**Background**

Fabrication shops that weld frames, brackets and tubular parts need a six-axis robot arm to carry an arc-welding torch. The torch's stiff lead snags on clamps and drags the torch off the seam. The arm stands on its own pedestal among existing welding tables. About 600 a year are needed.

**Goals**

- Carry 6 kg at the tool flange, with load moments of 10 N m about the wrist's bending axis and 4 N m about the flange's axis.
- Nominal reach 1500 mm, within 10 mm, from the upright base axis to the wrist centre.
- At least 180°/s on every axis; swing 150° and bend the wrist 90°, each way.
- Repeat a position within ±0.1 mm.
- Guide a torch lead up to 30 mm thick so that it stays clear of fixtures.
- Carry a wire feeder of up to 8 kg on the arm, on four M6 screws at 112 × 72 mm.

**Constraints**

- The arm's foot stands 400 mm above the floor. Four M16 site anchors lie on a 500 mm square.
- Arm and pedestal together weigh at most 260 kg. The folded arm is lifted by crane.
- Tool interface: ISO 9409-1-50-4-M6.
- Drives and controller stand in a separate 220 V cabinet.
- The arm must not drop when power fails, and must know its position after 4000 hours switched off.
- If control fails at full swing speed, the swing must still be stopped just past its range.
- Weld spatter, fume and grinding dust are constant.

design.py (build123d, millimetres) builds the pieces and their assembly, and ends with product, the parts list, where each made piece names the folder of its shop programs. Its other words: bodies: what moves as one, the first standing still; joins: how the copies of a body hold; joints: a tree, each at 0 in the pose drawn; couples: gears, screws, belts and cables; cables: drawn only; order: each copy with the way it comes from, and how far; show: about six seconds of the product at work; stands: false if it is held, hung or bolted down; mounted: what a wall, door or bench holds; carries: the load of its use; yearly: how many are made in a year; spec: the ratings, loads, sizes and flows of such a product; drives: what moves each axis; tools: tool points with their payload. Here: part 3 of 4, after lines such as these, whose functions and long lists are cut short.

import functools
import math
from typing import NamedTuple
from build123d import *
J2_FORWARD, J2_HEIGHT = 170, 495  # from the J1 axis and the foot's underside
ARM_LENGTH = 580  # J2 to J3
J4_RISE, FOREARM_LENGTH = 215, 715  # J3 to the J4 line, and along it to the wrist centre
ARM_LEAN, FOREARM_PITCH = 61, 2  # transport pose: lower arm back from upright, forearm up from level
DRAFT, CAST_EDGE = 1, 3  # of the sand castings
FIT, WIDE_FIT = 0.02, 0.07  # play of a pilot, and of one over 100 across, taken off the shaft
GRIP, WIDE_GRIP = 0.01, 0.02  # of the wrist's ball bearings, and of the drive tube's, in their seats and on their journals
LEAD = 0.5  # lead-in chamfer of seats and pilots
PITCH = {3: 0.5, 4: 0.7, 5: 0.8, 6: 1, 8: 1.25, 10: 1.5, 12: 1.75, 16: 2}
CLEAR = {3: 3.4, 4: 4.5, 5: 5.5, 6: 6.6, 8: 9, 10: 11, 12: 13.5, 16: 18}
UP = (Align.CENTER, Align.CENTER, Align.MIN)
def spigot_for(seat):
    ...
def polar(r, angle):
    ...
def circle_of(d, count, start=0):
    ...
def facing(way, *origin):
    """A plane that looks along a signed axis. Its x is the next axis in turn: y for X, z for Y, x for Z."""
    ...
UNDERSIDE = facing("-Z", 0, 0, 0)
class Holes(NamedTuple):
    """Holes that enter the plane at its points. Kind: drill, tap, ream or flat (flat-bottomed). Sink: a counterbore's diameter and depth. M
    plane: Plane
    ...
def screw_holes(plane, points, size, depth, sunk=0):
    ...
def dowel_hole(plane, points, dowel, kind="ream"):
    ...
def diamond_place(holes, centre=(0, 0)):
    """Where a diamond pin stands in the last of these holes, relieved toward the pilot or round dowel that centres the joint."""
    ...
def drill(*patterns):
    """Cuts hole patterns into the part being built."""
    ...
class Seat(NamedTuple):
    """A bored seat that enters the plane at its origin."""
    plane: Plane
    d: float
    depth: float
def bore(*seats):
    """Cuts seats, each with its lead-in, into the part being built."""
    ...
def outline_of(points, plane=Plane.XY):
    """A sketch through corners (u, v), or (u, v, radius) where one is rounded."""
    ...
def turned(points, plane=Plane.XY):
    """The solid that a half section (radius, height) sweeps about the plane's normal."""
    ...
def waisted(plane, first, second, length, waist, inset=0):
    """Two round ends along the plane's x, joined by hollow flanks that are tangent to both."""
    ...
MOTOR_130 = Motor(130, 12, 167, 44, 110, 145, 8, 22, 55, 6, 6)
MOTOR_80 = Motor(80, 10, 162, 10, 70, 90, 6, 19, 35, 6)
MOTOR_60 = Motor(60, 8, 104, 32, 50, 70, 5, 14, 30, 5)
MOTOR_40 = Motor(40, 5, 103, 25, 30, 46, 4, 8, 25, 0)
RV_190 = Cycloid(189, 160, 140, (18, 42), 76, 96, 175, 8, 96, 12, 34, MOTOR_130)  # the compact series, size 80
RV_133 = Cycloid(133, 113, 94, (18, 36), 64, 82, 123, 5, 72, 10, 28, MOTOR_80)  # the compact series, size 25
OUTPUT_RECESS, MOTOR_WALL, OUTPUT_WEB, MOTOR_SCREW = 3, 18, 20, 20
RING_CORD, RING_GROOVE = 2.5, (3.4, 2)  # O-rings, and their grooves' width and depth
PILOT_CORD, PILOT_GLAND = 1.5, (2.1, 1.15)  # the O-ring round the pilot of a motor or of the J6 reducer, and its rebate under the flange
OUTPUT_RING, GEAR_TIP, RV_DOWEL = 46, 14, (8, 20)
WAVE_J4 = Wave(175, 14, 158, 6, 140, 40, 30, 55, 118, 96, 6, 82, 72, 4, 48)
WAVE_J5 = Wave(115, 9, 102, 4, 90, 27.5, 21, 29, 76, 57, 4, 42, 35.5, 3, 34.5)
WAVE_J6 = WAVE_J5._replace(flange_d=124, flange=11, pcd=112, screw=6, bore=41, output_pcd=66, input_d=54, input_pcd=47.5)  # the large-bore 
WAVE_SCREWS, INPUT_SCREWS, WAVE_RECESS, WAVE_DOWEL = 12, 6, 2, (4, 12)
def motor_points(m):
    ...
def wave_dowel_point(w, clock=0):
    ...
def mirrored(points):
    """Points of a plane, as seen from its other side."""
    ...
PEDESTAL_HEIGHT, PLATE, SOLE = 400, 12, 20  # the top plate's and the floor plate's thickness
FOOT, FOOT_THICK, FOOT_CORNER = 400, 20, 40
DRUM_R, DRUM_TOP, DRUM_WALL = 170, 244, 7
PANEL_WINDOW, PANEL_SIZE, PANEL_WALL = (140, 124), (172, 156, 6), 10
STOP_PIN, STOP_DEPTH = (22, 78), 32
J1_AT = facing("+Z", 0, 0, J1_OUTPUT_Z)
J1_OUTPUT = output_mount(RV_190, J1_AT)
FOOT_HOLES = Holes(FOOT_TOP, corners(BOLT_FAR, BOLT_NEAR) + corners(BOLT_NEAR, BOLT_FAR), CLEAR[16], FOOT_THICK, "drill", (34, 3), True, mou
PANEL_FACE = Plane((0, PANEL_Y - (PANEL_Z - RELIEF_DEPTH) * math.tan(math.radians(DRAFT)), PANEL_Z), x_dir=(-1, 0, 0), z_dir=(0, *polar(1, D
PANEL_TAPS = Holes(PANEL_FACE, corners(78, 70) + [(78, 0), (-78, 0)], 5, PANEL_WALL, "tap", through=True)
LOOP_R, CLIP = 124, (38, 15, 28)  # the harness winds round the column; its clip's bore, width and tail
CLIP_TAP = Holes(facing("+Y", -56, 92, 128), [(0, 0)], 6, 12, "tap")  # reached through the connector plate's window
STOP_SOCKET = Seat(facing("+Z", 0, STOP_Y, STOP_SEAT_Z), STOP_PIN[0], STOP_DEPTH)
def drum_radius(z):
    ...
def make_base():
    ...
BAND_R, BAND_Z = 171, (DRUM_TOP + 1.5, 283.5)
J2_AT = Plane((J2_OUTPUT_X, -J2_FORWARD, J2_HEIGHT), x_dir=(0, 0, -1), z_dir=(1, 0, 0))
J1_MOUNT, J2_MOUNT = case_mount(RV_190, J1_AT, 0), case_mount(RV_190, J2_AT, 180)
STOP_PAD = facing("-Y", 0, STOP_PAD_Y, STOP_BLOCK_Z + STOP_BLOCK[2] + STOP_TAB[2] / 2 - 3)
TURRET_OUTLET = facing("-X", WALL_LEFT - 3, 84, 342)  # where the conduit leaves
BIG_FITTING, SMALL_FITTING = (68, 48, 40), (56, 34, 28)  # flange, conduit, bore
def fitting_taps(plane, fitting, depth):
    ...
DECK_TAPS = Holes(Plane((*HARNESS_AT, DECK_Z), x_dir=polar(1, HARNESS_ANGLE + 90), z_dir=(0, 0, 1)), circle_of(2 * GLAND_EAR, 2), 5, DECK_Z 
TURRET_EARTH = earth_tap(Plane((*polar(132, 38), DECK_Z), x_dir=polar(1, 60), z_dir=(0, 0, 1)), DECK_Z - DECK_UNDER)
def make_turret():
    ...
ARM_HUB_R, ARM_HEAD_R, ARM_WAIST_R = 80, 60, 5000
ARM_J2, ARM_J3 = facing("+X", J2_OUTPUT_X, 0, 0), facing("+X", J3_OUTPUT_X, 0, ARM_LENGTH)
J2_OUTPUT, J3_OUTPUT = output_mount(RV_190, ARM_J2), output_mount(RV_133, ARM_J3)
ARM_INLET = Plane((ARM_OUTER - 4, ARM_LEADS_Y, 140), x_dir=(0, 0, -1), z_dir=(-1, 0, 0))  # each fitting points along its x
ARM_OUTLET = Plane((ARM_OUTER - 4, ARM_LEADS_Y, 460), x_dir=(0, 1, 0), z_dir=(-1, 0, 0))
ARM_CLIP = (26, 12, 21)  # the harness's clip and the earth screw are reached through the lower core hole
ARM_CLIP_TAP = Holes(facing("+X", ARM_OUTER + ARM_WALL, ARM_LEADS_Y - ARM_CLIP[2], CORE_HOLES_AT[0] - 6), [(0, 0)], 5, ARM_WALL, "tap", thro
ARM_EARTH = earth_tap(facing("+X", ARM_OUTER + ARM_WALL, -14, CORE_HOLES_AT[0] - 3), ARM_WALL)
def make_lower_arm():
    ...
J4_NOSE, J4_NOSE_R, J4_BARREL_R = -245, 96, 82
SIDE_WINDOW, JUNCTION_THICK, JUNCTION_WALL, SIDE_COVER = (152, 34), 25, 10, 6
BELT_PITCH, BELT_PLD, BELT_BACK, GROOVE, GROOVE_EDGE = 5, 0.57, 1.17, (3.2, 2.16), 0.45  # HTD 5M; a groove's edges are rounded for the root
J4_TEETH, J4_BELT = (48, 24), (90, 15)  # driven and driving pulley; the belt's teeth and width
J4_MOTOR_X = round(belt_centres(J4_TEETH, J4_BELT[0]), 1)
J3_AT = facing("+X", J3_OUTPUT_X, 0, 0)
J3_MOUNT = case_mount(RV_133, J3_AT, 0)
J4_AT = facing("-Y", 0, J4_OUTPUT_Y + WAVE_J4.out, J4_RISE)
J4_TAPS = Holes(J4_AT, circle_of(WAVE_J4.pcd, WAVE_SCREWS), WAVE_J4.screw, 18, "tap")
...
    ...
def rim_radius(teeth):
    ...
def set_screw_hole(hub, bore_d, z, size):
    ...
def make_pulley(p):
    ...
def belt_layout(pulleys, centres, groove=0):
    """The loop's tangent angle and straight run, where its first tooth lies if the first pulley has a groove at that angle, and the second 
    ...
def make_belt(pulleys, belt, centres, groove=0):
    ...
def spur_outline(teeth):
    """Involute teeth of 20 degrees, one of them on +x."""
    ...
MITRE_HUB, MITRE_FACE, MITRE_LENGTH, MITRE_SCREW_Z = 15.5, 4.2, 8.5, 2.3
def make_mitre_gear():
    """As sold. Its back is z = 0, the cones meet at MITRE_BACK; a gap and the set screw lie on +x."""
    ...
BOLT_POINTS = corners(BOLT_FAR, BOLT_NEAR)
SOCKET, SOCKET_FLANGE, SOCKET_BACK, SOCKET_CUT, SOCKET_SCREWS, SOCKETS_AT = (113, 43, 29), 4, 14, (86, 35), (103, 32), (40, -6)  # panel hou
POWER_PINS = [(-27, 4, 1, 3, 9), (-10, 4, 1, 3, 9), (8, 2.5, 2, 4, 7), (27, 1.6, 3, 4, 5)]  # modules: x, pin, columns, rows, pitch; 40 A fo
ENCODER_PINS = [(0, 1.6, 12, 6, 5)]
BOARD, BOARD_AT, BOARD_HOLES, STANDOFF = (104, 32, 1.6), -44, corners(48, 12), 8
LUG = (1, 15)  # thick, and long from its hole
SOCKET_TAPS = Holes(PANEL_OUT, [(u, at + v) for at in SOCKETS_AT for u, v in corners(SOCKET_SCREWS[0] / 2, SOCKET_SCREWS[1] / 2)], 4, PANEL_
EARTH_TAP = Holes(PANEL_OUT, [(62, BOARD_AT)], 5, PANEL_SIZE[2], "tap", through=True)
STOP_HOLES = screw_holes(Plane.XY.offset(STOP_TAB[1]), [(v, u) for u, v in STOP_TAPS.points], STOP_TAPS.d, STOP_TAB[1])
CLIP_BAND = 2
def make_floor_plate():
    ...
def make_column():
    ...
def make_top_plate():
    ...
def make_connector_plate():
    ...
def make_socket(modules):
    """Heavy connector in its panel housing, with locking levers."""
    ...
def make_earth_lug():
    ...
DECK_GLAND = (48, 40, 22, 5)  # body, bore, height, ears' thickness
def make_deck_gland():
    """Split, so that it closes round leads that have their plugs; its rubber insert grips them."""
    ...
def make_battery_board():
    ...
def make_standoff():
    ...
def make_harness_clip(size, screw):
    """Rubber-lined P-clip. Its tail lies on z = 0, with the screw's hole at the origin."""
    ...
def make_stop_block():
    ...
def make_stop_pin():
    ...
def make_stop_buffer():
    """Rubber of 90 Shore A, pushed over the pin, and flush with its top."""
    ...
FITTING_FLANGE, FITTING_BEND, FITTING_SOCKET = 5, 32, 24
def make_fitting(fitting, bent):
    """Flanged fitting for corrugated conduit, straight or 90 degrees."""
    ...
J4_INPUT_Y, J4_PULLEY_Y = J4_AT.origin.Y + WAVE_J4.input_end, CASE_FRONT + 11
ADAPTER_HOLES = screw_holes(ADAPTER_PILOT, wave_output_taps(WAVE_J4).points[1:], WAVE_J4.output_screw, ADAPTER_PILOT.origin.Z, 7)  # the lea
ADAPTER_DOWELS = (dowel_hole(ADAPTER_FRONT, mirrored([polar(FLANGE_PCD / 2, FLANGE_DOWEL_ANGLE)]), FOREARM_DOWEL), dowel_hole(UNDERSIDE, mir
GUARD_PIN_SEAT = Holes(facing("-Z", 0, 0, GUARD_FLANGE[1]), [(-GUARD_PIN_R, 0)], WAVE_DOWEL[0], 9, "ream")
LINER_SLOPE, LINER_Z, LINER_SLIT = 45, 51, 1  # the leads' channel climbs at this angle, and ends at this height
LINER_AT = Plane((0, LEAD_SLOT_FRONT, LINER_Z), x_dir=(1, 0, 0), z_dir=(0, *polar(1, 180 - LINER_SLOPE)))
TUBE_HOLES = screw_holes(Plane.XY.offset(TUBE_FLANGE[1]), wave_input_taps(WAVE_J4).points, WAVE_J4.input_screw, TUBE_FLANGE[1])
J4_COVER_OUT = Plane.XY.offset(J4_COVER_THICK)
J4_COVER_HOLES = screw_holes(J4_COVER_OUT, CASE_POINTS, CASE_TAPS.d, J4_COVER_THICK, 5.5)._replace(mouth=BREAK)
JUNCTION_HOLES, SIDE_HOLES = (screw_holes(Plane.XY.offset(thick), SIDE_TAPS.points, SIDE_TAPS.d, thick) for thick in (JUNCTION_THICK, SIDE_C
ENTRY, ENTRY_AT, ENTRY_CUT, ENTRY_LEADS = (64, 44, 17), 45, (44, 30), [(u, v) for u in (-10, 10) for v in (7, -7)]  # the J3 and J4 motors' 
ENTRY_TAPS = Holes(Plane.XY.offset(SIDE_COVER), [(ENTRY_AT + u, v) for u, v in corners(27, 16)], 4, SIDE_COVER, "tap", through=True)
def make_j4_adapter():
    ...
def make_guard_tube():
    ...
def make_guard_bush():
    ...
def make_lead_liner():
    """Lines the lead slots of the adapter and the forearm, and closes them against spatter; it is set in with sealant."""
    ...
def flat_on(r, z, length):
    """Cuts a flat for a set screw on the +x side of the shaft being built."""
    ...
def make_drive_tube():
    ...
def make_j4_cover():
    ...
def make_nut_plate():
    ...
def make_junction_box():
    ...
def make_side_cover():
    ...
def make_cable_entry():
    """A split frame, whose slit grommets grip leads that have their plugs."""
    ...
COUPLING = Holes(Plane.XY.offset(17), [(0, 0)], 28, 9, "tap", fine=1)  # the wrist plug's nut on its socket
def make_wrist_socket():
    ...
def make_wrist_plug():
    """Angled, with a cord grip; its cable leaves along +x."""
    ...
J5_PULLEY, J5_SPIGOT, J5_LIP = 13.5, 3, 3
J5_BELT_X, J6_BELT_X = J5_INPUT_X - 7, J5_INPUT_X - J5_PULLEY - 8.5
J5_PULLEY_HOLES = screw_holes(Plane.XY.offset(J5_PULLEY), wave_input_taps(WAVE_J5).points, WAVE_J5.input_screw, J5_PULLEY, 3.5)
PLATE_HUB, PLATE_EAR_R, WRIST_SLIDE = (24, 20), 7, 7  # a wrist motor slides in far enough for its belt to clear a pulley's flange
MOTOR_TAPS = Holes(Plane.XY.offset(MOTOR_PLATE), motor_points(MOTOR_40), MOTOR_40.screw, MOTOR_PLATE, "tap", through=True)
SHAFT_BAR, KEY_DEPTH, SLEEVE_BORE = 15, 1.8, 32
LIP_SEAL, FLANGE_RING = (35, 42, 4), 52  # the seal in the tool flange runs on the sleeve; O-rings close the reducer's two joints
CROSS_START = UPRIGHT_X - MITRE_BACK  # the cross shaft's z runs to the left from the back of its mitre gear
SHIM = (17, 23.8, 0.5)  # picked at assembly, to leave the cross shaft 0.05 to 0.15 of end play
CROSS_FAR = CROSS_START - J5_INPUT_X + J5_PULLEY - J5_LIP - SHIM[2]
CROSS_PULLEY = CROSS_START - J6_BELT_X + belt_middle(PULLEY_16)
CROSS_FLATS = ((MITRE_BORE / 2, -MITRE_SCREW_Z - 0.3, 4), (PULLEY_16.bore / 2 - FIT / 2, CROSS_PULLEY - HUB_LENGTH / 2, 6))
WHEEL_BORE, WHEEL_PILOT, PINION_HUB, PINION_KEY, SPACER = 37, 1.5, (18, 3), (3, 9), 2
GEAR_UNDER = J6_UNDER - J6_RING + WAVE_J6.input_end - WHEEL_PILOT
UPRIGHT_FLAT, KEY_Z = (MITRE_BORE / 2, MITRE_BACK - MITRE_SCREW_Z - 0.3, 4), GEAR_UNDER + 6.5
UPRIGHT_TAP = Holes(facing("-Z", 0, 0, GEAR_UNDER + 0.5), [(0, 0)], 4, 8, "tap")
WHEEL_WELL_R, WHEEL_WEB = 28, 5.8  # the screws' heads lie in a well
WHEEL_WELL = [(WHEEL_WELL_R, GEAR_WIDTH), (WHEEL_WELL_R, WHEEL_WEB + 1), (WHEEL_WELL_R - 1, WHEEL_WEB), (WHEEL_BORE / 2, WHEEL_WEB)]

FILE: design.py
WHEEL_HOLES = screw_holes(Plane.XY.offset(WHEEL_WEB), wave_input_taps(WAVE_J6).points, WAVE_J6.input_screw, WHEEL_WEB)
SPACER_TUBE, SPACER_TUBE_Z = (10.2, 12, MITRE_BACK - MITRE_LENGTH - LOW_BEARING_Z - BEARING_6900[2]), LOW_BEARING_Z + BEARING_6900[2]
CAP_D, CAP_RECESS = 44, (19, 5)
CAP_HOLES = Holes(Plane.XY.offset(CAP_THICK), CAP_TAPS.points, CLEAR[3], CAP_THICK, "drill", (6, 1.6), True)
RING_UNDER = Plane.XY.offset(J6_RING)
RING_GLAND = Holes(RING_UNDER, [(0, 0)], WAVE_J6.body + 2 * PILOT_GLAND[0], PILOT_GLAND[1], "flat")

RING_BORE = Seat(RING_UNDER.offset(-RING_GLAND.depth), WAVE_J6.body + 0.5, J6_RING - RING_GLAND.depth)  # only the wrist body's seat locates the reducer
RING_DOWEL_HOLES = Holes(RING_UNDER, RING_DOWELS.points, WAVE_DOWEL[0], J6_RING, "ream", through=True)
RING_HOLES = screw_holes(RING_UNDER, RING_POINTS, RING_TAPS.d, J6_RING, 6)
J6_TAPS = Holes(RING_UNDER, circle_of(WAVE_J6.pcd, WAVE_SCREWS), WAVE_J6.screw, J6_RING, "tap", through=True)
TOOL_D, TOOL_THICK, TOOL_BOSS, TOOL_BORE, TOOL_PCD, J6_CLOCK = 82, 14, (63, 4), 31.5, 50, 15  # boss diameter, bore, bolt circle and pin hole of ISO 9409-1-50-4-M6
TOOL_FACE = Plane.XY.offset(TOOL_THICK + TOOL_BOSS[1])
TOOL_HOLES = screw_holes(TOOL_FACE, [p for k, p in enumerate(circle_of(WAVE_J6.output_pcd, WAVE_SCREWS, J6_CLOCK)) if k % 3 != 1], WAVE_J6.output_screw, TOOL_FACE.origin.Z, 10)
TOOL_TAPS = Holes(TOOL_FACE, circle_of(TOOL_PCD, 4, 45), 6, 10, "tap")
TOOL_DOWELS = (Holes(TOOL_FACE, [(TOOL_PCD / 2, 0)], 6, 7, "ream"), dowel_hole(UNDERSIDE, mirrored(wave_dowel_point(WAVE_J6, J6_CLOCK)), WAVE_DOWEL))


def j5_pulley_section():
    seat, spigot, r = (BEARING_6901[1] - GRIP) / 2, WAVE_J5.bore / 2 - FIT / 2, rim_radius(J5_TEETH[0])
    return [(seat + LEAD, -J5_SPIGOT), (spigot - LEAD, -J5_SPIGOT), (spigot, LEAD - J5_SPIGOT), (spigot, 0), (r, 0), (r, J5_PULLEY), (seat - 2, J5_PULLEY), (seat - 2, J5_PULLEY - J5_LIP), (seat, J5_PULLEY - J5_LIP), (seat, LEAD - J5_SPIGOT)]


def make_j5_pulley():
    r = rim_radius(J5_TEETH[0])
    with BuildPart() as pulley:
        add(turned(j5_pulley_section()))
        with BuildSketch(), PolarLocations(r - GROOVE[1] + GROOVE[0], J5_TEETH[0]):
            SlotOverall(2 * GROOVE[0], GROOVE[0])
        extrude(amount=J5_PULLEY, mode=Mode.SUBTRACT)
        fillet(pulley.edges().filter_by(Axis.Z).filter_by(lambda e: math.isclose(math.hypot(e.center().X, e.center().Y), r, abs_tol=1e-3)), GROOVE_EDGE)
        drill(J5_PULLEY_HOLES)
    return pulley.part


def motor_plate_outline():
    (wide, tall), top = PLATE_HUB, PLATE_SCREW + PLATE_EAR_R
    half = [(wide, tall, 8), (WRIST_SLIDE + 4, top, PLATE_EAR_R), (-BELT_TAKE_UP - 5, top, PLATE_EAR_R), (-wide, tall, 8)]
    with BuildSketch() as outline:
        add(outline_of(half + [(u, -v, r) for u, v, r in half[::-1]]))
        Circle(MOTOR_40.pilot / 2 + 0.15, mode=Mode.SUBTRACT)
        with Locations([((WRIST_SLIDE - BELT_TAKE_UP) / 2, v) for v in (PLATE_SCREW, -PLATE_SCREW)]):
            SlotCenterToCenter(WRIST_SLIDE + BELT_TAKE_UP, CLEAR[5], mode=Mode.SUBTRACT)
    return outline.sketch


def make_motor_plate():
    with BuildPart() as plate:
        extrude(motor_plate_outline(), amount=MOTOR_PLATE)
        drill(MOTOR_TAPS)
    return plate.part


def stepped(steps, end):
    """The half section of a shaft from (diameter, start) steps, with a lead-in at both ends and at slight steps."""
    section = [(d / 2, z) for (d, start), (after, stop) in zip(steps, [*steps[1:], (0, end)]) for z in (start, stop - 2 * (0 < after - d < 1))]
    (r0, z0), (r1, z1) = section[0], section[-1]
    return [(0, z0), (r0 - LEAD, z0), (r0, z0 + LEAD), *section[1:-1], (r1, z1 - LEAD), (r1 - LEAD, z1), (0, z1)]


def cross_shaft_section():
    journal, width = BEARING_6901[0] + GRIP, BEARING_6901[2]
    return stepped([(MITRE_BORE, -7.5), (journal, 0), (SHAFT_BAR, width), (journal, CROSS_FAR - width), (PULLEY_16.bore - FIT, CROSS_PULLEY - 2 * belt_middle(PULLEY_16) + HUB_LENGTH)], CROSS_PULLEY)


def make_cross_shaft():
    with BuildPart() as shaft:
        add(turned(cross_shaft_section()))
        for flat in CROSS_FLATS:
            flat_on(*flat)
    return shaft.part


def upright_shaft_section():
    return stepped([(MITRE_BORE, UPRIGHT_TAP.plane.origin.Z), (11.5, MITRE_BACK), (BEARING_6901[0] + GRIP, TOP_BEARING_Z), (SHAFT_BAR, TOP_BEARING_Z + BEARING_6901[2])], TOP_BEARING_Z + BEARING_6901[2] + 3)


def key_outline():
    with BuildSketch(facing("+X", MITRE_BORE / 2 - KEY_DEPTH, 0, KEY_Z)) as outline:
        SlotOverall(PINION_KEY[1], PINION_KEY[0], rotation=90)
    return outline.sketch


def make_upright_shaft():
    with BuildPart() as shaft:
        add(turned(upright_shaft_section()))
        flat_on(*UPRIGHT_FLAT)
        extrude(key_outline(), amount=PINION_KEY[0], mode=Mode.SUBTRACT)
        drill(UPRIGHT_TAP)
    return shaft.part


def spacer_tube_section():
    inner, outer, length = SPACER_TUBE
    return [(inner / 2, 0), (outer / 2, 0), (outer / 2, length), (inner / 2, length)]


def make_spacer_tube():
    """Takes the pinion screw's force from the lower bearing's inner ring to the mitre gear and the shaft's shoulder."""
    with BuildPart() as tube:
        add(turned(spacer_tube_section()))
    return tube.part


def make_key():
    with BuildPart() as key:
        extrude(key_outline(), amount=PINION_KEY[0])
    return key.part


def tip_radius(teeth):
    return GEAR_MODULE * (teeth / 2 + 1)


PINION_BORE = Seat(Plane.XY.offset(GEAR_WIDTH + PINION_HUB[1]), MITRE_BORE, GEAR_WIDTH + PINION_HUB[1])
KEYWAY_TOP = MITRE_BORE / 2 + 1.4
WHEEL_RECESS = Seat(UNDERSIDE, WAVE_J6.input_d, WHEEL_PILOT)
PINION_NECK = [(PINION_HUB[0] / 2 + 1, GEAR_WIDTH), (PINION_HUB[0] / 2, GEAR_WIDTH + 1), (PINION_HUB[0] / 2, PINION_BORE.depth)]


def make_j6_pinion():
    with BuildPart() as pinion:
        extrude(spur_outline(PINION_TEETH), amount=GEAR_WIDTH)
        add(turned([(0, GEAR_WIDTH), *PINION_NECK, (0, PINION_BORE.depth)]))
        bore(PINION_BORE)
        Box(KEYWAY_TOP, PINION_KEY[0], PINION_BORE.depth, align=(Align.MIN, Align.CENTER, Align.MIN), mode=Mode.SUBTRACT)
    return pinion.part


def make_j6_wheel():
    with BuildPart() as wheel:
        extrude(spur_outline(WHEEL_TEETH), amount=GEAR_WIDTH)
        add(turned([(0, GEAR_WIDTH), *WHEEL_WELL, (WHEEL_BORE / 2, 0), (0, 0)]), mode=Mode.SUBTRACT)
        bore(WHEEL_RECESS)
        drill(WHEEL_HOLES)
    return wheel.part


def cap_section():
    r, low = TOP_SEAT.d / 2 - FIT, TOP_BEARING_Z + BEARING_6901[2] - TUBE_TOP
    return [(0, low + CAP_RECESS[1]), (CAP_RECESS[0] / 2, low + CAP_RECESS[1]), (CAP_RECESS[0] / 2, low), (r - LEAD, low), (r, low + LEAD), (r, 0), (CAP_D / 2, 0), (CAP_D / 2, CAP_THICK - 1), (CAP_D / 2 - 1, CAP_THICK), (0, CAP_THICK)]


def make_bearing_cap():
    with BuildPart() as cap:
        add(turned(cap_section()))
        drill(CAP_HOLES)
    return cap.part


def sleeve_section():
    """From the gear room's roof, along the J6 axis."""
    inner, press, outer, top = SLEEVE_BORE / 2, SLEEVE_D / 2 + 0.03, LIP_SEAL[0] / 2, -SLEEVE_SEAT.depth
    end = GEAR_ROOF - J6_UNDER + J6_RING + WAVE_J6.out + RING_GROOVE[1] + LIP_SEAL[2] + 1
    mouth = [(inner, top + 8), (inner + 1, top + 3), (press - 1, top)]  # flared for the torch's lead
    return [*mouth, (press - LEAD, top), (press, top + LEAD), (press, 0), (press + 2, 0), (press + 2, 1.5), (outer, 1.5), (outer, end - 2), (outer - 0.7, end), (inner, end)]


def make_j6_sleeve():
    with BuildPart() as sleeve:
        add(turned(sleeve_section()))
    return sleeve.part


# ---------------------------------------------------------------- J6 ring and tool flange
def j6_ring_outline():
    """The lobe closes the pinion's room; the joint and the screws' threads are sealed with anaerobic flange sealant."""
    return waisted(Plane.XY.rotated((0, 0, 180)), J6_R, J6_LOBE_R, -UPRIGHT_X, 7)


def make_j6_ring():
    with BuildPart() as ring:
        extrude(j6_ring_outline(), amount=J6_RING)
        bore(RING_BORE)
        drill(RING_GLAND, RING_HOLES, J6_TAPS, RING_DOWEL_HOLES)
    return ring.part


def tool_flange_section():
    r, recess, boss, inner, top = TOOL_D / 2, WAVE_J6.output / 2, spigot_for(TOOL_BOSS[0]) / 2, TOOL_BORE / 2, TOOL_FACE.origin.Z
    gland, seat, clear, ring, floor = FLANGE_RING / 2 + RING_CORD, LIP_SEAL[1] / 2, LIP_SEAL[0] / 2 + 0.5, RING_GROOVE[1], RING_GROOVE[1] + LIP_SEAL[2]
    seals = [(inner, floor + 1.5), (clear, floor + 1.5), (clear, floor), (seat, floor), (seat, ring + LEAD), (seat + LEAD, ring), (gland, ring), (gland, 0)]
    return [*seals, (recess, 0), (recess, LEAD - WAVE_RECESS), (recess + LEAD, -WAVE_RECESS), (r - LEAD, -WAVE_RECESS), (r, LEAD - WAVE_RECESS), (r, TOOL_THICK - 1), (r - 1, TOOL_THICK), (boss, TOOL_THICK), (boss, top - LEAD), (boss - LEAD, top), (inner + LEAD, top), (inner, top - LEAD)]


def make_tool_flange():
    with BuildPart() as flange:
        add(turned(tool_flange_section()))
        drill(TOOL_HOLES, TOOL_TAPS, *TOOL_DOWELS)
    return flange.part


# ---------------------------------------------------------------- zero plates: the lines of a pair meet at the axis's mastering position
ZERO_PLATE, ZERO_LINE = (24, 9, 0.8), (0.2, 8, 0.3)
ZERO_RADII = {"Base zero plate": BAND_R, "Arm zero plate": ARM_HUB_R, "Wrist zero plate": J6_R, "Flange zero plate": TOOL_D / 2, "Flat zero plate": math.inf}


@functools.cache
def make_zero_plate(radius):
    """Rolled to a radius; the middle of its underside is the origin."""
    length, width, thick = ZERO_PLATE
    with BuildPart() as plate:
        if radius == math.inf:
            Box(length, width, thick, align=UP)
        else:
            sweep = math.degrees(length / (radius + thick / 2))
            along, rise = polar(1, sweep / 2)
            start = Plane((0, 0, -radius), x_dir=(0, 1, 0), z_dir=(along, 0, rise))
            with BuildSketch(start), Locations((0, radius + thick / 2)):
                Rectangle(width, thick)
            revolve(axis=Axis(start.origin, start.x_dir), revolution_arc=sweep)
        with Locations((0, 0, thick - ZERO_LINE[2])):
            Box(*ZERO_LINE[:2], thick, align=UP, mode=Mode.SUBTRACT)
    return plate.part


# ---------------------------------------------------------------- where everything stands
ROBOT = Pos(Z=PEDESTAL_HEIGHT)
ARM = ROBOT * Pos(0, -J2_FORWARD, J2_HEIGHT) * Rot(X=-ARM_LEAN)
ELBOW = ARM * Pos(Z=ARM_LENGTH) * Rot(X=ARM_LEAN - FOREARM_PITCH)
WRIST = ELBOW * Pos(0, -FOREARM_LENGTH, J4_RISE)
OVER = Rot(X=180)
J1, J2, J3, J4, J5, J6 = (link * at.location for link, at in ((ROBOT, J1_AT), (ROBOT, J2_AT), (ELBOW, J3_AT), (ELBOW, J4_AT), (WRIST, J5_AT), (WRIST, J6_AT)))
CARRIERS = (J1, ARM * ARM_J2.location, ARM * ARM_J3.location)
OUTPUTS = ((ROBOT, J1_OUTPUT), (ARM, J2_OUTPUT), (ARM, J3_OUTPUT))
MOUNTS = ((ROBOT, J1_MOUNT), (ROBOT, J2_MOUNT), (ELBOW, J3_MOUNT))
PANEL = ROBOT * PANEL_FACE.location
BATTERY_BOARD = PANEL * Pos(0, BOARD_AT, -STANDOFF) * OVER
EARTHS = (PANEL * Pos(*EARTH_TAP.points[0]) * Rot(Y=180), ROBOT * TURRET_EARTH.seats()[0], ARM * ARM_EARTH.seats()[0], ELBOW * ELBOW_EARTH.seats()[0], WRIST * FOREARM_EARTH.seats()[0])
STOP = ROBOT * STOP_PAD.location * Rot(Z=-90)
FITTINGS = (ROBOT * TURRET_OUTLET.location, ARM * ARM_INLET.location, ARM * ARM_OUTLET.location, ELBOW * ELBOW_INLET.location)
FITTING_SIZES = (BIG_FITTING, BIG_FITTING, SMALL_FITTING, SMALL_FITTING)
WRIST_PLUG, LINER = ELBOW * WRIST_SOCKET_HOLE.seats()[0], WRIST * LINER_AT.location
HARNESS_CLIP, WRIST_CLIPS = ROBOT * CLIP_TAP.seats()[0], (ELBOW * ELBOW_CLIP_TAP.seats()[0] * Rot(Z=90), WRIST * FOREARM_CLIP_TAP.seats()[0] * Rot(Z=90 + LINER_SLOPE))
JUNCTION_BOX, J4_COVER = ELBOW * SIDE_FACE.location, ELBOW * CASE_FACE.location
SIDE = JUNCTION_BOX * Pos(Z=JUNCTION_THICK)
CABLE_ENTRY = SIDE * Pos(ENTRY_AT, 0, SIDE_COVER)
ADAPTER, DRIVE_TUBE = J4 * Pos(Z=WAVE_J4.out), J4 * wave_input_taps(WAVE_J4).plane.location
J5_INPUT = J5 * Rot(Z=BEAM_CLIMB)
J5_WHEEL = J5_INPUT * wave_input_taps(WAVE_J5).plane.location
MOTOR_PLATES = [WRIST * taps.plane.location * Pos(X=taps.points[0][0]) for taps in PLATE_TAPS]
CROSS_CLOCK = BEAM_CLIMB - 180 / MITRE_TEETH  # a tooth of its mitre gear stands upright
CROSS = WRIST * on_beam(CROSS_START).location * Rot(Z=CROSS_CLOCK)
UPRIGHT = WRIST * Pos(X=UPRIGHT_X) * Rot(Z=180)
MITRES = (CROSS * OVER, UPRIGHT * Pos(Z=MITRE_BACK) * OVER)
J6_INPUT = J6 * Rot(Z=180 / WHEEL_TEETH)
J6_WHEEL = J6_INPUT * wave_input_taps(WAVE_J6).plane.location * Pos(Z=-WHEEL_PILOT)
RING, TOOL, CAP = WRIST * WRIST_UNDER.location, J6 * Pos(Z=WAVE_J6.out), WRIST * TUBE_END.location
MOTORS = (J1 * Pos(Z=RV_190.motor_at), J2 * Pos(Z=RV_190.motor_at), J3 * Pos(Z=RV_133.motor_at) * Rot(Z=-90), ELBOW * J4_MOTOR_AT.location, *(plate * Rot(Z=-90) * OVER for plate in MOTOR_PLATES))
BELTS = (ELBOW * Plane((0, J4_PULLEY_Y + belt_middle(PULLEY_48), J4_RISE), x_dir=(1, 0, 0), z_dir=(0, 1, 0)).location, WRIST * on_beam(J5_BELT_X).location, WRIST * on_beam(J6_BELT_X).location)


def driving_pulley(belt, pulley, teeth, centres, groove=0):
    return belt * Pos(centres, 0, -belt_middle(pulley)) * Rot(Z=belt_layout(teeth, centres, groove)[3])


def shaft_in(pulley, motor):
    """A motor's shaft."""
    return pulley * OVER * Pos(Z=(pulley.position - motor.position).length)


def set_screw_in(pulley):
    return facing("+X", pulley.grip + pulley.screw[1], 0, HUB_LENGTH / 2).location


J4_WHEEL = DRIVE_TUBE * Pos(Z=J4_PULLEY_Y - J4_INPUT_Y)
J4_PULLEY = driving_pulley(BELTS[0], PULLEY_24, J4_TEETH, J4_MOTOR_X)
WRIST_PULLEYS = (driving_pulley(BELTS[1], PULLEY_16, J5_TEETH, J5_CENTRES), driving_pulley(BELTS[2], PULLEY_16, J6_TEETH, J6_CENTRES, CROSS_CLOCK), CROSS * Pos(Z=CROSS_PULLEY) * OVER)
SHAFT_BEARINGS = (CROSS, CROSS * Pos(Z=CROSS_FAR - BEARING_6901[2]), UPRIGHT * Pos(Z=TOP_BEARING_Z))
WAVE_DOWELS = ((ADAPTER, ADAPTER_DOWELS[1]), (WRIST, WRIST_DOWEL), (TOOL, TOOL_DOWELS[1]))
GEAR_WASHER, MITRE_SCREW, WASHER_16, LOCK_WASHER = (4.3, 14, 1.5), (3, 3), (17, 30, 3), (5.3, 10, 1)
PILOT_SEAL, TAPER_PLUG = Pos(Z=-PILOT_GLAND[1] / 2), (8, 8)


def on_round(name, *plates):
    """Zero plates on round faces: the link, the piece, the joint, the place of the face's axis, its radius, the height, and how the face narrows along the axis."""
    lift = lambda r: max(ZERO_PLATE[0] ** 2 / 8 * (1 / ZERO_RADII[name] - 1 / r), 0)
    return {name: [(link, on, place * Rot(Z=ZERO_ANGLES[joint]) * facing("+X", r + lift(r), 0, z).location * Rot(X=-taper)) for link, on, joint, place, r, z, taper in plates]}


ZERO_ANGLES = {"J1": -130, "J2": -79, "J3": 90, "J4": 90, "J5": 189, "J6": 90}
WRIST_FLANK = math.degrees(math.atan((WRIST_R - J6_R + 2) / -J6_UNDER))
ZERO_PLATES = {  # the link, the piece that each is glued on, and its place
    **on_round("Base zero plate", ("base", "Base-1", "J1", ROBOT, drum_radius(DRUM_TOP - 5), DRUM_TOP - 5, DRAFT), ("turret", "Turret-1", "J1", ROBOT, BAND_R, BAND_Z[0] + 5, 0)),
    **on_round("Arm zero plate", ("turret", "RV190 case-2", "J2", J2, RV_190.pilot / 2 - 0.5, 11, 0), ("lower arm", "Lower arm-1", "J2", CARRIERS[1] * Rot(Z=-90), ARM_HUB_R - 0.1, -2, 2),
               ("elbow", "Elbow-1", "J4", J4, J4_NOSE_R, 38, 0), ("forearm", "Forearm-1", "J4", J4, FLANGE_R, 53.5, 0)),
    **on_round("Wrist zero plate", ("elbow", "RV133 case-1", "J3", J3, RV_133.pilot / 2 - 0.5, 11, 0), ("lower arm", "Lower arm-1", "J3", CARRIERS[2], ARM_HEAD_R - 0.2, -2, DRAFT),
               ("forearm", "Forearm-1", "J5", J5, BEAM_R - 1, -6, DRAFT), ("wrist", "J6 reducer housing-1", "J6", J6, WAVE_J6.flange_d / 2, WAVE_J6.flange / 2, 0)),
    **on_round("Flange zero plate", ("flange", "Tool flange-1", "J6", TOOL, TOOL_D / 2, 8, 0)),
    "Flat zero plate": [("wrist", "Wrist body-1", WRIST * Pos(WRIST_BACK + 6, -WRIST_R, 0) * Rot(X=90 + WRIST_FLANK) * Rot(Z=90) * Pos(X=-10))],
}

if __name__ == "__main__":
    assembly = Compound(children=[
        Pos() * make_floor_plate(),  # Floor plate-1
        Pos(Z=SOLE) * make_column(),  # Column-1
        Pos(Z=PEDESTAL_HEIGHT - PLATE) * make_top_plate(),  # Top plate-1
        ROBOT * make_base(),  # Base-1
        *[ROBOT * Pos(u, v, FOOT_THICK - FOOT_HOLES.sink[1]) * make_hexagon(24, 10, 16, 50) for u, v in BOLT_POINTS],  # Foot bolt
        *[ROBOT * Pos(u, v, -PLATE) * OVER * make_ring(*WASHER_16) for u, v in BOLT_POINTS],  # Foot washer
        *[ROBOT * Pos(u, v, -PLATE - WASHER_16[2]) * OVER * make_hexagon(24, 14.8, hole=16) for u, v in BOLT_POINTS],  # Foot nut
        ROBOT * STOP_SOCKET.plane.offset(-STOP_DEPTH).location * make_stop_pin(),  # Stop pin-1
        ROBOT * STOP_SOCKET.plane.location * make_stop_buffer(),  # Stop buffer-1
        HARNESS_CLIP * make_harness_clip(CLIP, CLIP_TAP.d),  # Harness clip-1
        ROBOT * CLIP_TAP.seats(CLIP_BAND)[0] * make_screw(6, 12),  # Clip screw-1
        PANEL * make_connector_plate(),  # Connector plate-1
        *[ROBOT * at * make_screw(5, 12) for at in PANEL_TAPS.seats(PANEL_SIZE[2])],  # Connector plate screw
        PANEL * Pos(0, SOCKETS_AT[0], PANEL_SIZE[2]) * make_socket(POWER_PINS),  # Power socket-1
        PANEL * Pos(0, SOCKETS_AT[1], PANEL_SIZE[2]) * make_socket(ENCODER_PINS),  # Encoder socket-1
        *[PANEL * at * make_screw(4, 10) for at in SOCKET_TAPS.seats(SOCKET_FLANGE)],  # Socket screw
        *[at * Pos(Z=LOCK_WASHER[2]) * make_earth_lug() for at in EARTHS],  # Earth lug
        *[at * make_ring(*LOCK_WASHER) for at in EARTHS],  # Earth lock washer
        *[at * Pos(Z=LUG[0] + LOCK_WASHER[2]) * make_screw(5, 10) for at in EARTHS],  # Earth screw
        *[BATTERY_BOARD * Pos(u, v, -STANDOFF) * make_standoff() for u, v in BOARD_HOLES],  # Standoff
        BATTERY_BOARD * make_battery_board(),  # Battery board-1
        *[BATTERY_BOARD * Pos(u, v, BOARD[2]) * make_screw(3, 6) for u, v in BOARD_HOLES],  # Board screw
        ROBOT * make_turret(),  # Turret-1
        ROBOT * DECK_TAPS.plane.location * make_deck_gland(),  # Deck gland-1
        *[ROBOT * at * make_screw(5, 12) for at in DECK_TAPS.seats(DECK_GLAND[3])],  # Deck gland screw
        STOP * make_stop_block(),  # Stop block-1
        *[STOP * at * make_screw(6, 16) for at in STOP_HOLES.seats()],  # Stop block screw
        *[at * make_cycloid_case(RV_190) for at in (J1, J2)],  # RV190 case
        *[at * make_cycloid_carrier(RV_190) for at in CARRIERS[:2]],  # RV190 carrier
        *[at * make_input_gear(RV_190) for at in (J1, J2)],  # RV190 input gear
        *[at * Pos(Z=GEAR_TIP) * OVER * make_screw(6, 40) for at in (J1, J2)],  # RV190 gear screw
        *[at * Pos(Z=groove_z(RV_190)) * make_o_ring(case_ring(RV_190)) for at in (J1, J2)],  # RV190 case seal
        *[link * at * make_screw(8, 40) for link, mount in MOUNTS[:2] for at in mount.case_taps.seats(RV_190.flange[1] - RV_190.flange[0])],  # RV190 case screw
        *[link * at * make_screw(12, 40) for link, mount in OUTPUTS[:2] for at in mount.screws.seats()],  # RV190 carrier screw
        *[at * make_motor_case(MOTOR_130) for at in MOTORS[:2]],  # Motor 130 case
        *[at * make_motor_shaft(MOTOR_130) for at in MOTORS[:2]],  # Motor 130 shaft
        *[at * PILOT_SEAL * make_o_ring(MOTOR_130.pilot, PILOT_CORD) for at in MOTORS[:2]],  # Motor 130 seal

        *[link * at * make_screw(8, MOTOR_SCREW) for link, mount in MOUNTS[:2] for at in mount.motor_taps.seats(MOTOR_130.flange)],  # Motor 130 screw
        *[at * Pos(Z=RING_GROOVE[1] / 2) * make_o_ring(OUTPUT_RING) for at in CARRIERS],  # Carrier seal
        *[link * diamond_place(mount.dowel) * make_diamond_pin(*RV_DOWEL) for link, mount in OUTPUTS],  # Carrier dowel
        *[link * mount.grease.seats()[0] * make_grease_plug() for link, mount in MOUNTS],  # Grease plug
        *[link * mount.drain.seats()[0] * make_grease_plug() for link, mount in OUTPUTS],  # Drain plug
        ARM * make_lower_arm(),  # Lower arm-1
        ARM * ARM_CLIP_TAP.seats()[0] * Rot(Z=180) * make_harness_clip(ARM_CLIP, ARM_CLIP_TAP.d),  # Arm clip-1
        ARM * ARM_CLIP_TAP.seats(CLIP_BAND)[0] * make_screw(5, 8),  # Arm clip screw-1
        FITTINGS[0] * make_fitting(BIG_FITTING, False),  # Turret fitting-1
        FITTINGS[1] * make_fitting(BIG_FITTING, True),  # Lower arm fitting-1
        FITTINGS[2] * make_fitting(SMALL_FITTING, True),  # Upper arm fitting-1
        FITTINGS[3] * make_fitting(SMALL_FITTING, False),  # Elbow fitting-1
        *[place * at * make_screw(5, 12) for place, size in zip(FITTINGS, FITTING_SIZES) for at in fitting_taps(Plane.XY, size, 0).seats(FITTING_FLANGE)],  # Fitting screw
        ELBOW * make_elbow(),  # Elbow-1
        J3 * make_cycloid_case(RV_133),  # RV133 case-1
        CARRIERS[2] * make_cycloid_carrier(RV_133),  # RV133 carrier-1
        MOTORS[2] * Pos(Z=-RV_133.motor_at) * make_input_gear(RV_133),  # RV133 input gear-1
        J3 * Pos(Z=GEAR_TIP) * OVER * make_screw(6, 45),  # RV133 gear screw-1
        J3 * Pos(Z=groove_z(RV_133)) * make_o_ring(case_ring(RV_133)),  # RV133 case seal-1
        *[ELBOW * at * make_screw(5, 30) for at in J3_MOUNT.case_taps.seats(RV_133.flange[1] - RV_133.flange[0])],  # RV133 case screw
        *[ARM * at * make_screw(10, 35) for at in J3_OUTPUT.screws.seats()],  # RV133 carrier screw
        MOTORS[2] * make_motor_case(MOTOR_80),  # Motor 80 case-1
        MOTORS[2] * make_motor_shaft(MOTOR_80),  # Motor 80 shaft-1
        MOTORS[2] * PILOT_SEAL * make_o_ring(MOTOR_80.pilot, PILOT_CORD),  # Motor 80 seal-1
        *[ELBOW * at * make_screw(6, MOTOR_SCREW) for at in J3_MOUNT.motor_taps.seats(MOTOR_80.flange)],  # Motor 80 screw
        JUNCTION_BOX * make_junction_box(),  # Junction box-1
        SIDE * make_side_cover(),  # Side cover-1
        *[SIDE * at * make_screw(4, 40) for at in SIDE_HOLES.seats()],  # Side cover screw
        CABLE_ENTRY * make_cable_entry(),  # Cable entry-1
        *[SIDE * at * make_screw(4, 16) for at in ENTRY_TAPS.seats(ENTRY[2] - 7)],  # Cable entry screw
        WRIST_PLUG * make_wrist_socket(),  # Wrist socket-1
        *[ELBOW * at * make_screw(3, 10) for at in WRIST_SOCKET_TAPS.seats(WRIST_SOCKET[1])],  # Wrist socket screw
        WRIST_PLUG * make_wrist_plug(),  # Wrist plug-1
        *[at * make_harness_clip(WRIST_CLIP, 5) for at in WRIST_CLIPS],  # Wrist clip
        *[at * Pos(Z=CLIP_BAND) * make_screw(5, 8) for at in WRIST_CLIPS],  # Wrist clip screw
        J4 * make_wave_housing(WAVE_J4),  # J4 reducer housing-1
        J4 * make_wave_output(WAVE_J4),  # J4 reducer output-1
        J4 * make_wave_input(WAVE_J4),  # J4 reducer input-1
        *[ELBOW * at * make_screw(6, 30) for at in J4_TAPS.seats(WAVE_J4.flange)],  # J4 reducer screw
        DRIVE_TUBE * make_drive_tube(),  # Drive tube-1
        *[DRIVE_TUBE * at * make_screw(4, 12) for at in TUBE_HOLES.seats()],  # Drive tube screw
        J4_WHEEL * make_pulley(PULLEY_48),  # Pulley 48-1
        J4_WHEEL * set_screw_in(PULLEY_48) * make_set_screw(*PULLEY_48.screw),  # Pulley 48 set screw-1
        MOTORS[3] * make_motor_case(MOTOR_60),  # Motor 60 case-1
        shaft_in(J4_PULLEY, MOTORS[3]) * make_motor_shaft(MOTOR_60),  # Motor 60 shaft-1
        MOTORS[3] * Pos(Z=-J4_MOTOR_WALL) * OVER * make_nut_plate(),  # Nut plate-1
        *[MOTORS[3] * Pos(u, v, MOTOR_60.flange) * make_screw(5, 20) for u, v in motor_points(MOTOR_60)],  # Motor 60 screw
        J4_PULLEY * make_pulley(PULLEY_24),  # Pulley 24-1
        J4_PULLEY * set_screw_in(PULLEY_24) * make_set_screw(*PULLEY_24.screw),  # Pulley 24 set screw-1
        BELTS[0] * make_belt(J4_TEETH, J4_BELT, J4_MOTOR_X),  # J4 belt-1
        J4_COVER * make_j4_cover(),  # J4 cover-1
        J4_COVER * make_bearing_ring(BEARING_6812, True),  # Tube bearing outer-1
        J4_COVER * make_bearing_ring(BEARING_6812, False),  # Tube bearing inner-1
        J4_COVER * J4_COVER_OUT.location * make_guard_bush(),  # Guard bush-1
        *[J4_COVER * at * make_screw(5, 20) for at in J4_COVER_HOLES.seats()],  # J4 cover screw
        ADAPTER * make_guard_tube(),  # Guard tube-1
        ADAPTER * make_j4_adapter(),  # J4 adapter-1
        *[ADAPTER * at * make_screw(6, 25) for at in ADAPTER_HOLES.seats()],  # Adapter screw
        *[link * diamond_place(hole) * make_diamond_pin(*WAVE_DOWEL) for link, hole in WAVE_DOWELS],  # Output dowel
        ADAPTER * ADAPTER_DOWELS[0].seats(-ADAPTER_DOWELS[0].depth)[0] * make_dowel(*FOREARM_DOWEL),  # Forearm dowel-1
        ADAPTER * GUARD_PIN_SEAT.seats(-GUARD_PIN_SEAT.depth)[0] * make_dowel(*WAVE_DOWEL),  # Guard pin-1
        LINER * make_lead_liner(),  # Lead liner-1
        WRIST * make_forearm(),  # Forearm-1
        *[WRIST * at * OVER * make_screw(8, 35) for at in FLANGE_HOLES.seats(-FLANGE_THICK)],  # Forearm screw
        WRIST * make_forearm_cover(),  # Forearm cover-1
        *[WRIST * at * make_screw(4, 16) for at in COVER_HOLES.seats()],  # Forearm cover screw
        *[at * make_motor_plate() for at in MOTOR_PLATES],  # Motor plate
        *[WRIST * at * make_screw(5, 12) for taps in PLATE_TAPS for at in taps.seats(MOTOR_PLATE)],  # Motor plate screw
        *[at * make_motor_case(MOTOR_40) for at in MOTORS[4:]],  # Motor 40 case
        *[shaft_in(pulley, motor) * make_motor_shaft(MOTOR_40) for pulley, motor in zip(WRIST_PULLEYS, MOTORS[4:])],  # Motor 40 shaft
        *[at * Pos(u, v, MOTOR_40.flange) * make_screw(4, 10) for at in MOTORS[4:] for u, v in motor_points(MOTOR_40)],  # Motor 40 screw
        *[at * make_pulley(PULLEY_16) for at in WRIST_PULLEYS],  # Pulley 16
        *[at * set_screw_in(PULLEY_16) * make_set_screw(*PULLEY_16.screw) for at in WRIST_PULLEYS],  # Pulley 16 set screw
        BELTS[1] * make_belt(J5_TEETH, J5_BELT, J5_CENTRES),  # J5 belt-1
        BELTS[2] * make_belt(J6_TEETH, J6_BELT, J6_CENTRES, CROSS_CLOCK),  # J6 belt-1
        J5 * make_wave_housing(WAVE_J5),  # J5 reducer housing-1
        J5 * make_wave_output(WAVE_J5),  # J5 reducer output-1
        J5_INPUT * make_wave_input(WAVE_J5),  # J5 reducer input-1
        *[WRIST * at * make_screw(4, 20) for at in J5_TAPS.seats(WAVE_J5.flange)],  # J5 reducer screw
        J5_WHEEL * make_j5_pulley(),  # J5 pulley-1
        *[J5_WHEEL * at * make_screw(3, 16) for at in J5_PULLEY_HOLES.seats()],  # J5 pulley screw
        WRIST * make_wrist_body(),  # Wrist body-1
        *[WRIST * at * make_screw(4, 20) for at in WRIST_SCREWS.seats()],  # Wrist screw
        CROSS * make_cross_shaft(),  # Cross shaft-1
        CROSS * Pos(Z=CROSS_FAR) * make_ring(*SHIM, 0.1),  # Shim-1
        UPRIGHT * make_upright_shaft(),  # Upright shaft-1
        UPRIGHT * Pos(Z=SPACER_TUBE_Z) * make_spacer_tube(),  # Spacer tube-1
        *[at * make_bearing_ring(BEARING_6901, True) for at in SHAFT_BEARINGS],  # Shaft bearing outer
        *[at * make_bearing_ring(BEARING_6901, False) for at in SHAFT_BEARINGS],  # Shaft bearing inner
        UPRIGHT * Pos(Z=LOW_BEARING_Z) * make_bearing_ring(BEARING_6900, True),  # Pinion bearing outer-1
        UPRIGHT * Pos(Z=LOW_BEARING_Z) * make_bearing_ring(BEARING_6900, False),  # Pinion bearing inner-1
        *[at * make_mitre_gear() for at in MITRES],  # Mitre gear
        *[at * facing("+X", MITRE_BORE / 2 - FLAT + MITRE_SCREW[1], 0, MITRE_SCREW_Z).location * make_set_screw(*MITRE_SCREW) for at in MITRES],  # Mitre set screw
        CAP * make_bearing_cap(),  # Bearing cap-1
        *[CAP * at * make_button_screw(3, 8) for at in CAP_HOLES.seats()],  # Cap screw
        UPRIGHT * Pos(Z=LOW_BEARING_Z - SPACER) * make_ring(MITRE_BORE + 0.1, 13.5, SPACER),  # Pinion spacer-1
        UPRIGHT * make_key(),  # Pinion key-1
        UPRIGHT * Pos(Z=GEAR_UNDER) * make_j6_pinion(),  # J6 pinion-1
        UPRIGHT * Pos(Z=GEAR_UNDER) * OVER * make_ring(*GEAR_WASHER),  # Pinion washer-1
        UPRIGHT * Pos(Z=GEAR_UNDER - GEAR_WASHER[2]) * OVER * make_screw(4, 8),  # Pinion screw-1
        WRIST * SLEEVE_SEAT.plane.location * make_j6_sleeve(),  # J6 sleeve-1
        RING * make_j6_ring(),  # J6 ring-1
        *[RING * at * make_screw(5, 20) for at in RING_HOLES.seats()],  # J6 ring screw
        WRIST * RING_DOWELS.seats(-RING_DOWELS.depth)[0] * make_dowel(*WAVE_DOWEL),  # J6 ring dowel-1
        WRIST * diamond_place(RING_DOWELS, RING_DOWELS.points[0]) * make_diamond_pin(*WAVE_DOWEL),  # J6 ring diamond pin-1
        *[WRIST * plug.seats(-0.5)[0] * make_set_screw(*TAPER_PLUG) for plug in WRIST_PLUGS],  # Wrist grease plug
        J6 * PILOT_SEAL * make_o_ring(WAVE_J6.body, PILOT_CORD),  # J6 case seal-1
        J6 * make_wave_housing(WAVE_J6),  # J6 reducer housing-1
        J6 * Rot(Z=J6_CLOCK) * make_wave_output(WAVE_J6),  # J6 reducer output-1
        J6_INPUT * make_wave_input(WAVE_J6),  # J6 reducer input-1
        *[RING * at * make_screw(6, 25) for at in J6_TAPS.seats(WAVE_J6.flange)],  # J6 reducer screw
        J6_WHEEL * make_j6_wheel(),  # J6 wheel-1
        *[J6_WHEEL * at * make_screw(3, 10) for at in WHEEL_HOLES.seats()],  # J6 wheel screw
        TOOL * make_tool_flange(),  # Tool flange-1
        *[TOOL * at * make_screw(4, 16) for at in TOOL_HOLES.seats()],  # Tool flange screw
        TOOL * Pos(Z=RING_GROOVE[1] / 2) * make_o_ring(FLANGE_RING),  # Tool flange seal-1
        TOOL * Pos(Z=RING_GROOVE[1]) * make_lip_seal(*LIP_SEAL),  # Sleeve seal-1
        *[at * make_zero_plate(ZERO_RADII["Base zero plate"]) for _, _, at in ZERO_PLATES["Base zero plate"]],  # Base zero plate
        *[at * make_zero_plate(ZERO_RADII["Arm zero plate"]) for _, _, at in ZERO_PLATES["Arm zero plate"]],  # Arm zero plate
        *[at * make_zero_plate(ZERO_RADII["Wrist zero plate"]) for _, _, at in ZERO_PLATES["Wrist zero plate"]],  # Wrist zero plate
        *[at * make_zero_plate(ZERO_RADII["Flange zero plate"]) for _, _, at in ZERO_PLATES["Flange zero plate"]],  # Flange zero plate
        *[at * make_zero_plate(ZERO_RADII["Flat zero plate"]) for _, _, at in ZERO_PLATES["Flat zero plate"]],  # Flat zero plate
    ])


# ---------------------------------------------------------------- parts list
GREEN, DARK = "#62c62e paint", "#2a2f30 paint"
IRON, CAST_ALUMINIUM, ALUMINIUM, MILD_STEEL = "ductile iron", "aluminium A356", "aluminium 6061-T6", "mild steel S235"
SHAFT_STEEL, GEAR_STEEL, SHEET_ALUMINIUM, RUBBER = "alloy steel 42CrMo4", "case-hardening steel 16MnCr5", "aluminium 5052-H32", "rubber NBR"
MADE = {
    "Floor plate": (MILD_STEEL, DARK), "Column": (MILD_STEEL, DARK), "Top plate": (MILD_STEEL, DARK),
    "Base": (IRON, GREEN), "Turret": (IRON, GREEN), "Lower arm": (IRON, GREEN),
    "Elbow": (CAST_ALUMINIUM, GREEN), "Forearm": (CAST_ALUMINIUM, GREEN), "Forearm cover": (CAST_ALUMINIUM, GREEN), "Wrist body": (CAST_ALUMINIUM, GREEN),
    "Stop block": (SHAFT_STEEL, GREEN), "Stop pin": ("structural steel S355", "blackened steel"), "Stop buffer": (RUBBER, "black rubber"), "Connector plate": (MILD_STEEL, "zinc steel"), "Battery board": ("FR4", "green plastic"),
    "Junction box": (ALUMINIUM, "aluminium"), "Side cover": (SHEET_ALUMINIUM, "black anodised aluminium"), "Nut plate": (MILD_STEEL, "zinc steel"), "Motor plate": (MILD_STEEL, "zinc steel"),
    "J4 cover": (ALUMINIUM, GREEN), "J4 adapter": (ALUMINIUM, "black anodised aluminium"), "Drive tube": ("steel C45", "blackened steel"), "Guard tube": ("acetal (POM)", "black plastic"),
    "J5 pulley": (ALUMINIUM, "aluminium"), "Cross shaft": (SHAFT_STEEL, "steel"), "Upright shaft": (SHAFT_STEEL, "steel"), "Spacer tube": ("steel C45", "steel"), "J6 pinion": (GEAR_STEEL, "steel"), "J6 wheel": (GEAR_STEEL, "steel"),
    "Bearing cap": (ALUMINIUM, "black anodised aluminium"), "J6 sleeve": (SHAFT_STEEL, "blackened steel"), "J6 ring": (ALUMINIUM, GREEN), "Tool flange": ("steel C45", "blackened steel"),
    "Guard bush": (ALUMINIUM, "black anodised aluminium"), "Lead liner": (RUBBER, "black rubber"), **{name: (SHEET_ALUMINIUM, "aluminium") for name in ZERO_RADII},
}
# Screws are of class 12.9, and go in with medium thread locker, but for the earth screws, which have lock washers.
# Into iron and steel: M3 2, M4 4.5, M5 9, M6 15, M8 37, M10 73, M12 129 N m. Into or on aluminium, which is all T6 but for the side cover: M3 1.3, M4 3, M5 6, M6 10, M8 25 N m.
# On the plastic fittings, gland and entry frame, and on the board, whatever they go into: M3 0.5, M4 0.8, M5 1.5 N m.
SCREWS = {
    "Clip screw": "M6x12", "Connector plate screw": "M5x12", "Socket screw": "M4x10", "Earth screw": "M5x10", "Board screw": "M3x6", "Stop block screw": "M6x16", "Deck gland screw": "M5x12", "Arm clip screw": "M5x8",
    "RV190 gear screw": "M6x40", "RV190 case screw": "M8x40", "RV190 carrier screw": "M12x40", "Motor 130 screw": f"M8x{MOTOR_SCREW}", "Fitting screw": "M5x12",
    "RV133 gear screw": "M6x45", "RV133 case screw": "M5x30", "RV133 carrier screw": "M10x35", "Motor 80 screw": f"M6x{MOTOR_SCREW}", "Side cover screw": "M4x40", "Cable entry screw": "M4x16", "Wrist socket screw": "M3x10", "Wrist clip screw": "M5x8",
    "J4 reducer screw": "M6x30", "Drive tube screw": "M4x12", "Motor 60 screw": "M5x20", "J4 cover screw": "M5x20", "Adapter screw": "M6x25", "Forearm screw": "M8x35",
    "Forearm cover screw": "M4x16", "Motor plate screw": "M5x12", "Motor 40 screw": "M4x10", "J5 reducer screw": "M4x20", "J5 pulley screw": "M3x16", "Wrist screw": "M4x20",
    "Pinion screw": "M4x8", "J6 ring screw": "M5x20", "J6 reducer screw": "M6x25", "J6 wheel screw": "M3x10", "Tool flange screw": "M4x16",
}
PAINTED = ("Stop block screw", "RV190 case screw", "RV190 carrier screw", "RV133 carrier screw", "J4 cover screw", "Forearm screw", "Forearm cover screw", "Wrist screw", "J6 reducer screw")
STANDARD = {
    "Foot bolt": "ISO4017 M16x50", "Foot washer": "ISO7089 M16", "Foot nut": "ISO4032 M16", "Cap screw": "ISO7380 M3x8",
    "Guard pin": "ISO2338 4x12", "J6 ring dowel": "ISO2338 4x12", "Forearm dowel": "ISO2338 6x16",
    "Pulley 48 set screw": "ISO4026 M5x6", "Pulley 24 set screw": "ISO4026 M4x4", "Pulley 16 set screw": "ISO4026 M4x4", "Mitre set screw": "ISO4026 M3x3",
    **{name: f"ORING {inner:g}x{RING_CORD}" for name, inner in (("RV190 case seal", case_ring(RV_190)), ("RV133 case seal", case_ring(RV_133)), ("Carrier seal", OUTPUT_RING), ("Tool flange seal", FLANGE_RING))},
    **{name: f"ORING {inner}x{PILOT_CORD}" for name, inner in (("Motor 130 seal", MOTOR_130.pilot), ("Motor 80 seal", MOTOR_80.pilot), ("J6 case seal", WAVE_J6.body))},
}


DIAMOND_PINS = (("Carrier dowel", RV_DOWEL, 6), ("Output dowel", WAVE_DOWEL, 0.9), ("J6 ring diamond pin", WAVE_DOWEL, 0.9))  # name, size and grams


def bought(name, grams, material="steel", finish=None, threads=()):
    return {"bought": name, "material": material, "finish": finish or material, "grams": grams, **({"threads": list(threads)} if threads else {})}


def male(d, length):
    return {"male": True, "d": d, "pitch": PITCH[d], "from": [0, 0, 0], "to": [0, 0, -length]}


def motor_pieces(m, rating, case, shaft):
    name = f"AC servo motor, {m.side} frame, {rating}, 3000 rpm (5000 at most), with shaft seal, 24 V brake, absolute encoder and thermal protector"
    return {f"Motor {m.side} case": bought(name, case, finish="black paint"), f"Motor {m.side} shaft": bought(name, shaft, threads=shaft_tap(m).threads() * (m.side > 70))}


def cycloid_pieces(kind, rv, rating, case, carrier, gear):
    name = f"cycloidal reducer, compact series, {rv.flange_d} flange, {rating}, with main bearings and lip seal"
    return {f"{kind} case": bought(name, case, finish=GREEN), f"{kind} carrier": bought(name, carrier, threads=carrier_taps(rv).threads()), f"{kind} input gear": bought(name, gear)}


def wave_pieces(joint, w, rating, housing, output, shaft, finish=None):
    name = f"strain wave reducer, hollow unit, {w.flange_d} flange, bore {w.bore}, {WAVE_RATIO} to 1, {rating}"
    return {f"{joint} reducer housing": bought(name, housing, finish=finish), f"{joint} reducer output": bought(name, output, threads=wave_output_taps(w).threads()), f"{joint} reducer input": bought(name, shaft, threads=wave_input_taps(w).threads())}


def pulley_piece(p, grams):
    return {f"Pulley {p.teeth}": bought(f"timing pulley HTD 5M, {p.teeth} teeth, bore {p.bore}, {'with' if p.flanged else 'without'} flanges", grams, "aluminium", threads=set_screw_hole(p.hub, p.bore, HUB_LENGTH / 2, p.screw[0]).threads())}


RV_190_RATIO, RV_133_RATIO, WAVE_RATIO = 129, 126, 50
PIECES = {
    **{name: {"folder": name.lower().replace(" ", "_"), "material": material, "finish": finish} for name, (material, finish) in MADE.items()},
    **{name: {"bought": f"ISO4762 {size}", "finish": GREEN if name in PAINTED else "blackened steel"} for name, size in SCREWS.items()},
    **{name: {"bought": size} for name, size in STANDARD.items()},
    **motor_pieces(MOTOR_130, "220 V 2 kW 6.4 N m", 8350, 650), **motor_pieces(MOTOR_80, "220 V 750 W 2.4 N m", 2970, 430),
    **motor_pieces(MOTOR_60, "220 V 400 W 1.27 N m", 1540, 160), **motor_pieces(MOTOR_40, "220 V 150 W 0.48 N m", 760, 50),
    **cycloid_pieces("RV190", RV_190, f"size 80, {RV_190_RATIO} to 1, 784 N m (1960 at most)", 3400, 5630, 270), **cycloid_pieces("RV133", RV_133, f"size 25, {RV_133_RATIO} to 1, 245 N m (612 at most)", 1350, 2310, 140),
    **wave_pieces("J4", WAVE_J4, "137 N m", 4300, 1900, 550), **wave_pieces("J5", WAVE_J5, "39 N m", 1200, 450, 200), **wave_pieces("J6", WAVE_J6, "22 N m (47 at most)", 1250, 350, 260, GREEN),
    **pulley_piece(PULLEY_48, 110), **pulley_piece(PULLEY_24, 55), **pulley_piece(PULLEY_16, 18),
    **{f"{joint} belt": bought(f"timing belt HTD 5M, {width} wide, {teeth * BELT_PITCH} long, {teeth} teeth", round(teeth * width / 50), "rubber", "black rubber") for joint, (teeth, width) in (("J4", J4_BELT), ("J5", J5_BELT), ("J6", J6_BELT))},
    **{f"Tube bearing {ring}": bought("thin section bearing 6812-2RS, 60 x 78 x 10, radial, sealed, 11.4 kN", 50) for ring in ("outer", "inner")},
    **{f"Shaft bearing {ring}": bought("deep groove ball bearing 6901-2RS, 12 x 24 x 6, with contact seals, 2.9 kN", grams) for ring, grams in (("outer", 8.5), ("inner", 2.5))},
    **{f"Pinion bearing {ring}": bought("deep groove ball bearing 6900-2RS, 10 x 22 x 6, with contact seals, 2.7 kN", grams) for ring, grams in (("outer", 7), ("inner", 2))},
    "Mitre gear": bought(f"mitre gear, module {GEAR_MODULE}, {MITRE_TEETH} teeth, hardened", 12, threads=set_screw_hole(MITRE_HUB, MITRE_BORE, MITRE_SCREW_Z, MITRE_SCREW[0]).threads()),
    **{name: bought(f"diamond locating pin {d} x {length}, hardened and ground, press-fit shank p6, head f7", grams) for name, (d, length), grams in DIAMOND_PINS},
    "Shim": bought("shim ring DIN 988 17 x 24 x 0.5", 1), "Pinion key": bought("parallel key DIN 6885 A 3 x 3 x 9", 0.6), "Pinion spacer": bought("spacer ring 10 x 13.5 x 2", 1), "Pinion washer": bought("shaft end washer 4.3 x 14 x 1.5", 2),
    **{name: bought("screw plug M8 with bonded seal", 5, threads=[male(8, 8)]) for name in ("Grease plug", "Drain plug")},
    "Wrist grease plug": bought("taper screw plug DIN 906 M8 x 1", 2, threads=[{**male(*TAPER_PLUG), "pitch": WRIST_PLUGS[0].pitch}]),
    "Sleeve seal": bought("rotary shaft seal 35 x 42 x 4, NBR", 3, "rubber", "black rubber"),
    "Power socket": bought("heavy connector 16 B, modular, 500 V: 6 poles of 40 A, 8 of 16 A, 12 of 10 A and earth, keyed", 330, "aluminium", "grey paint"),
    "Encoder socket": bought("heavy connector 16 B, 72 poles and screen, 50 V 10 A, keyed", 260, "aluminium", "grey paint"),
    "Standoff": bought("hexagon standoff M3 x 8, male and female", 2, "brass", threads=[male(3, 4), *Holes(Plane.XY.offset(STANDOFF), [(0, 0)], 3, 6).threads()]),
    "Wrist socket": bought("circular connector M28, hybrid, panel socket, 250 V: 12 poles of 7.5 A, 16 screened signal poles and earth, keyed", 60, "aluminium", threads=[{**COUPLING.threads()[0], "male": True}]),
    "Wrist plug": bought("circular connector M28, hybrid, angled plug with cord grip, 250 V 7.5 A, keyed", 90, "aluminium", threads=COUPLING.threads()),
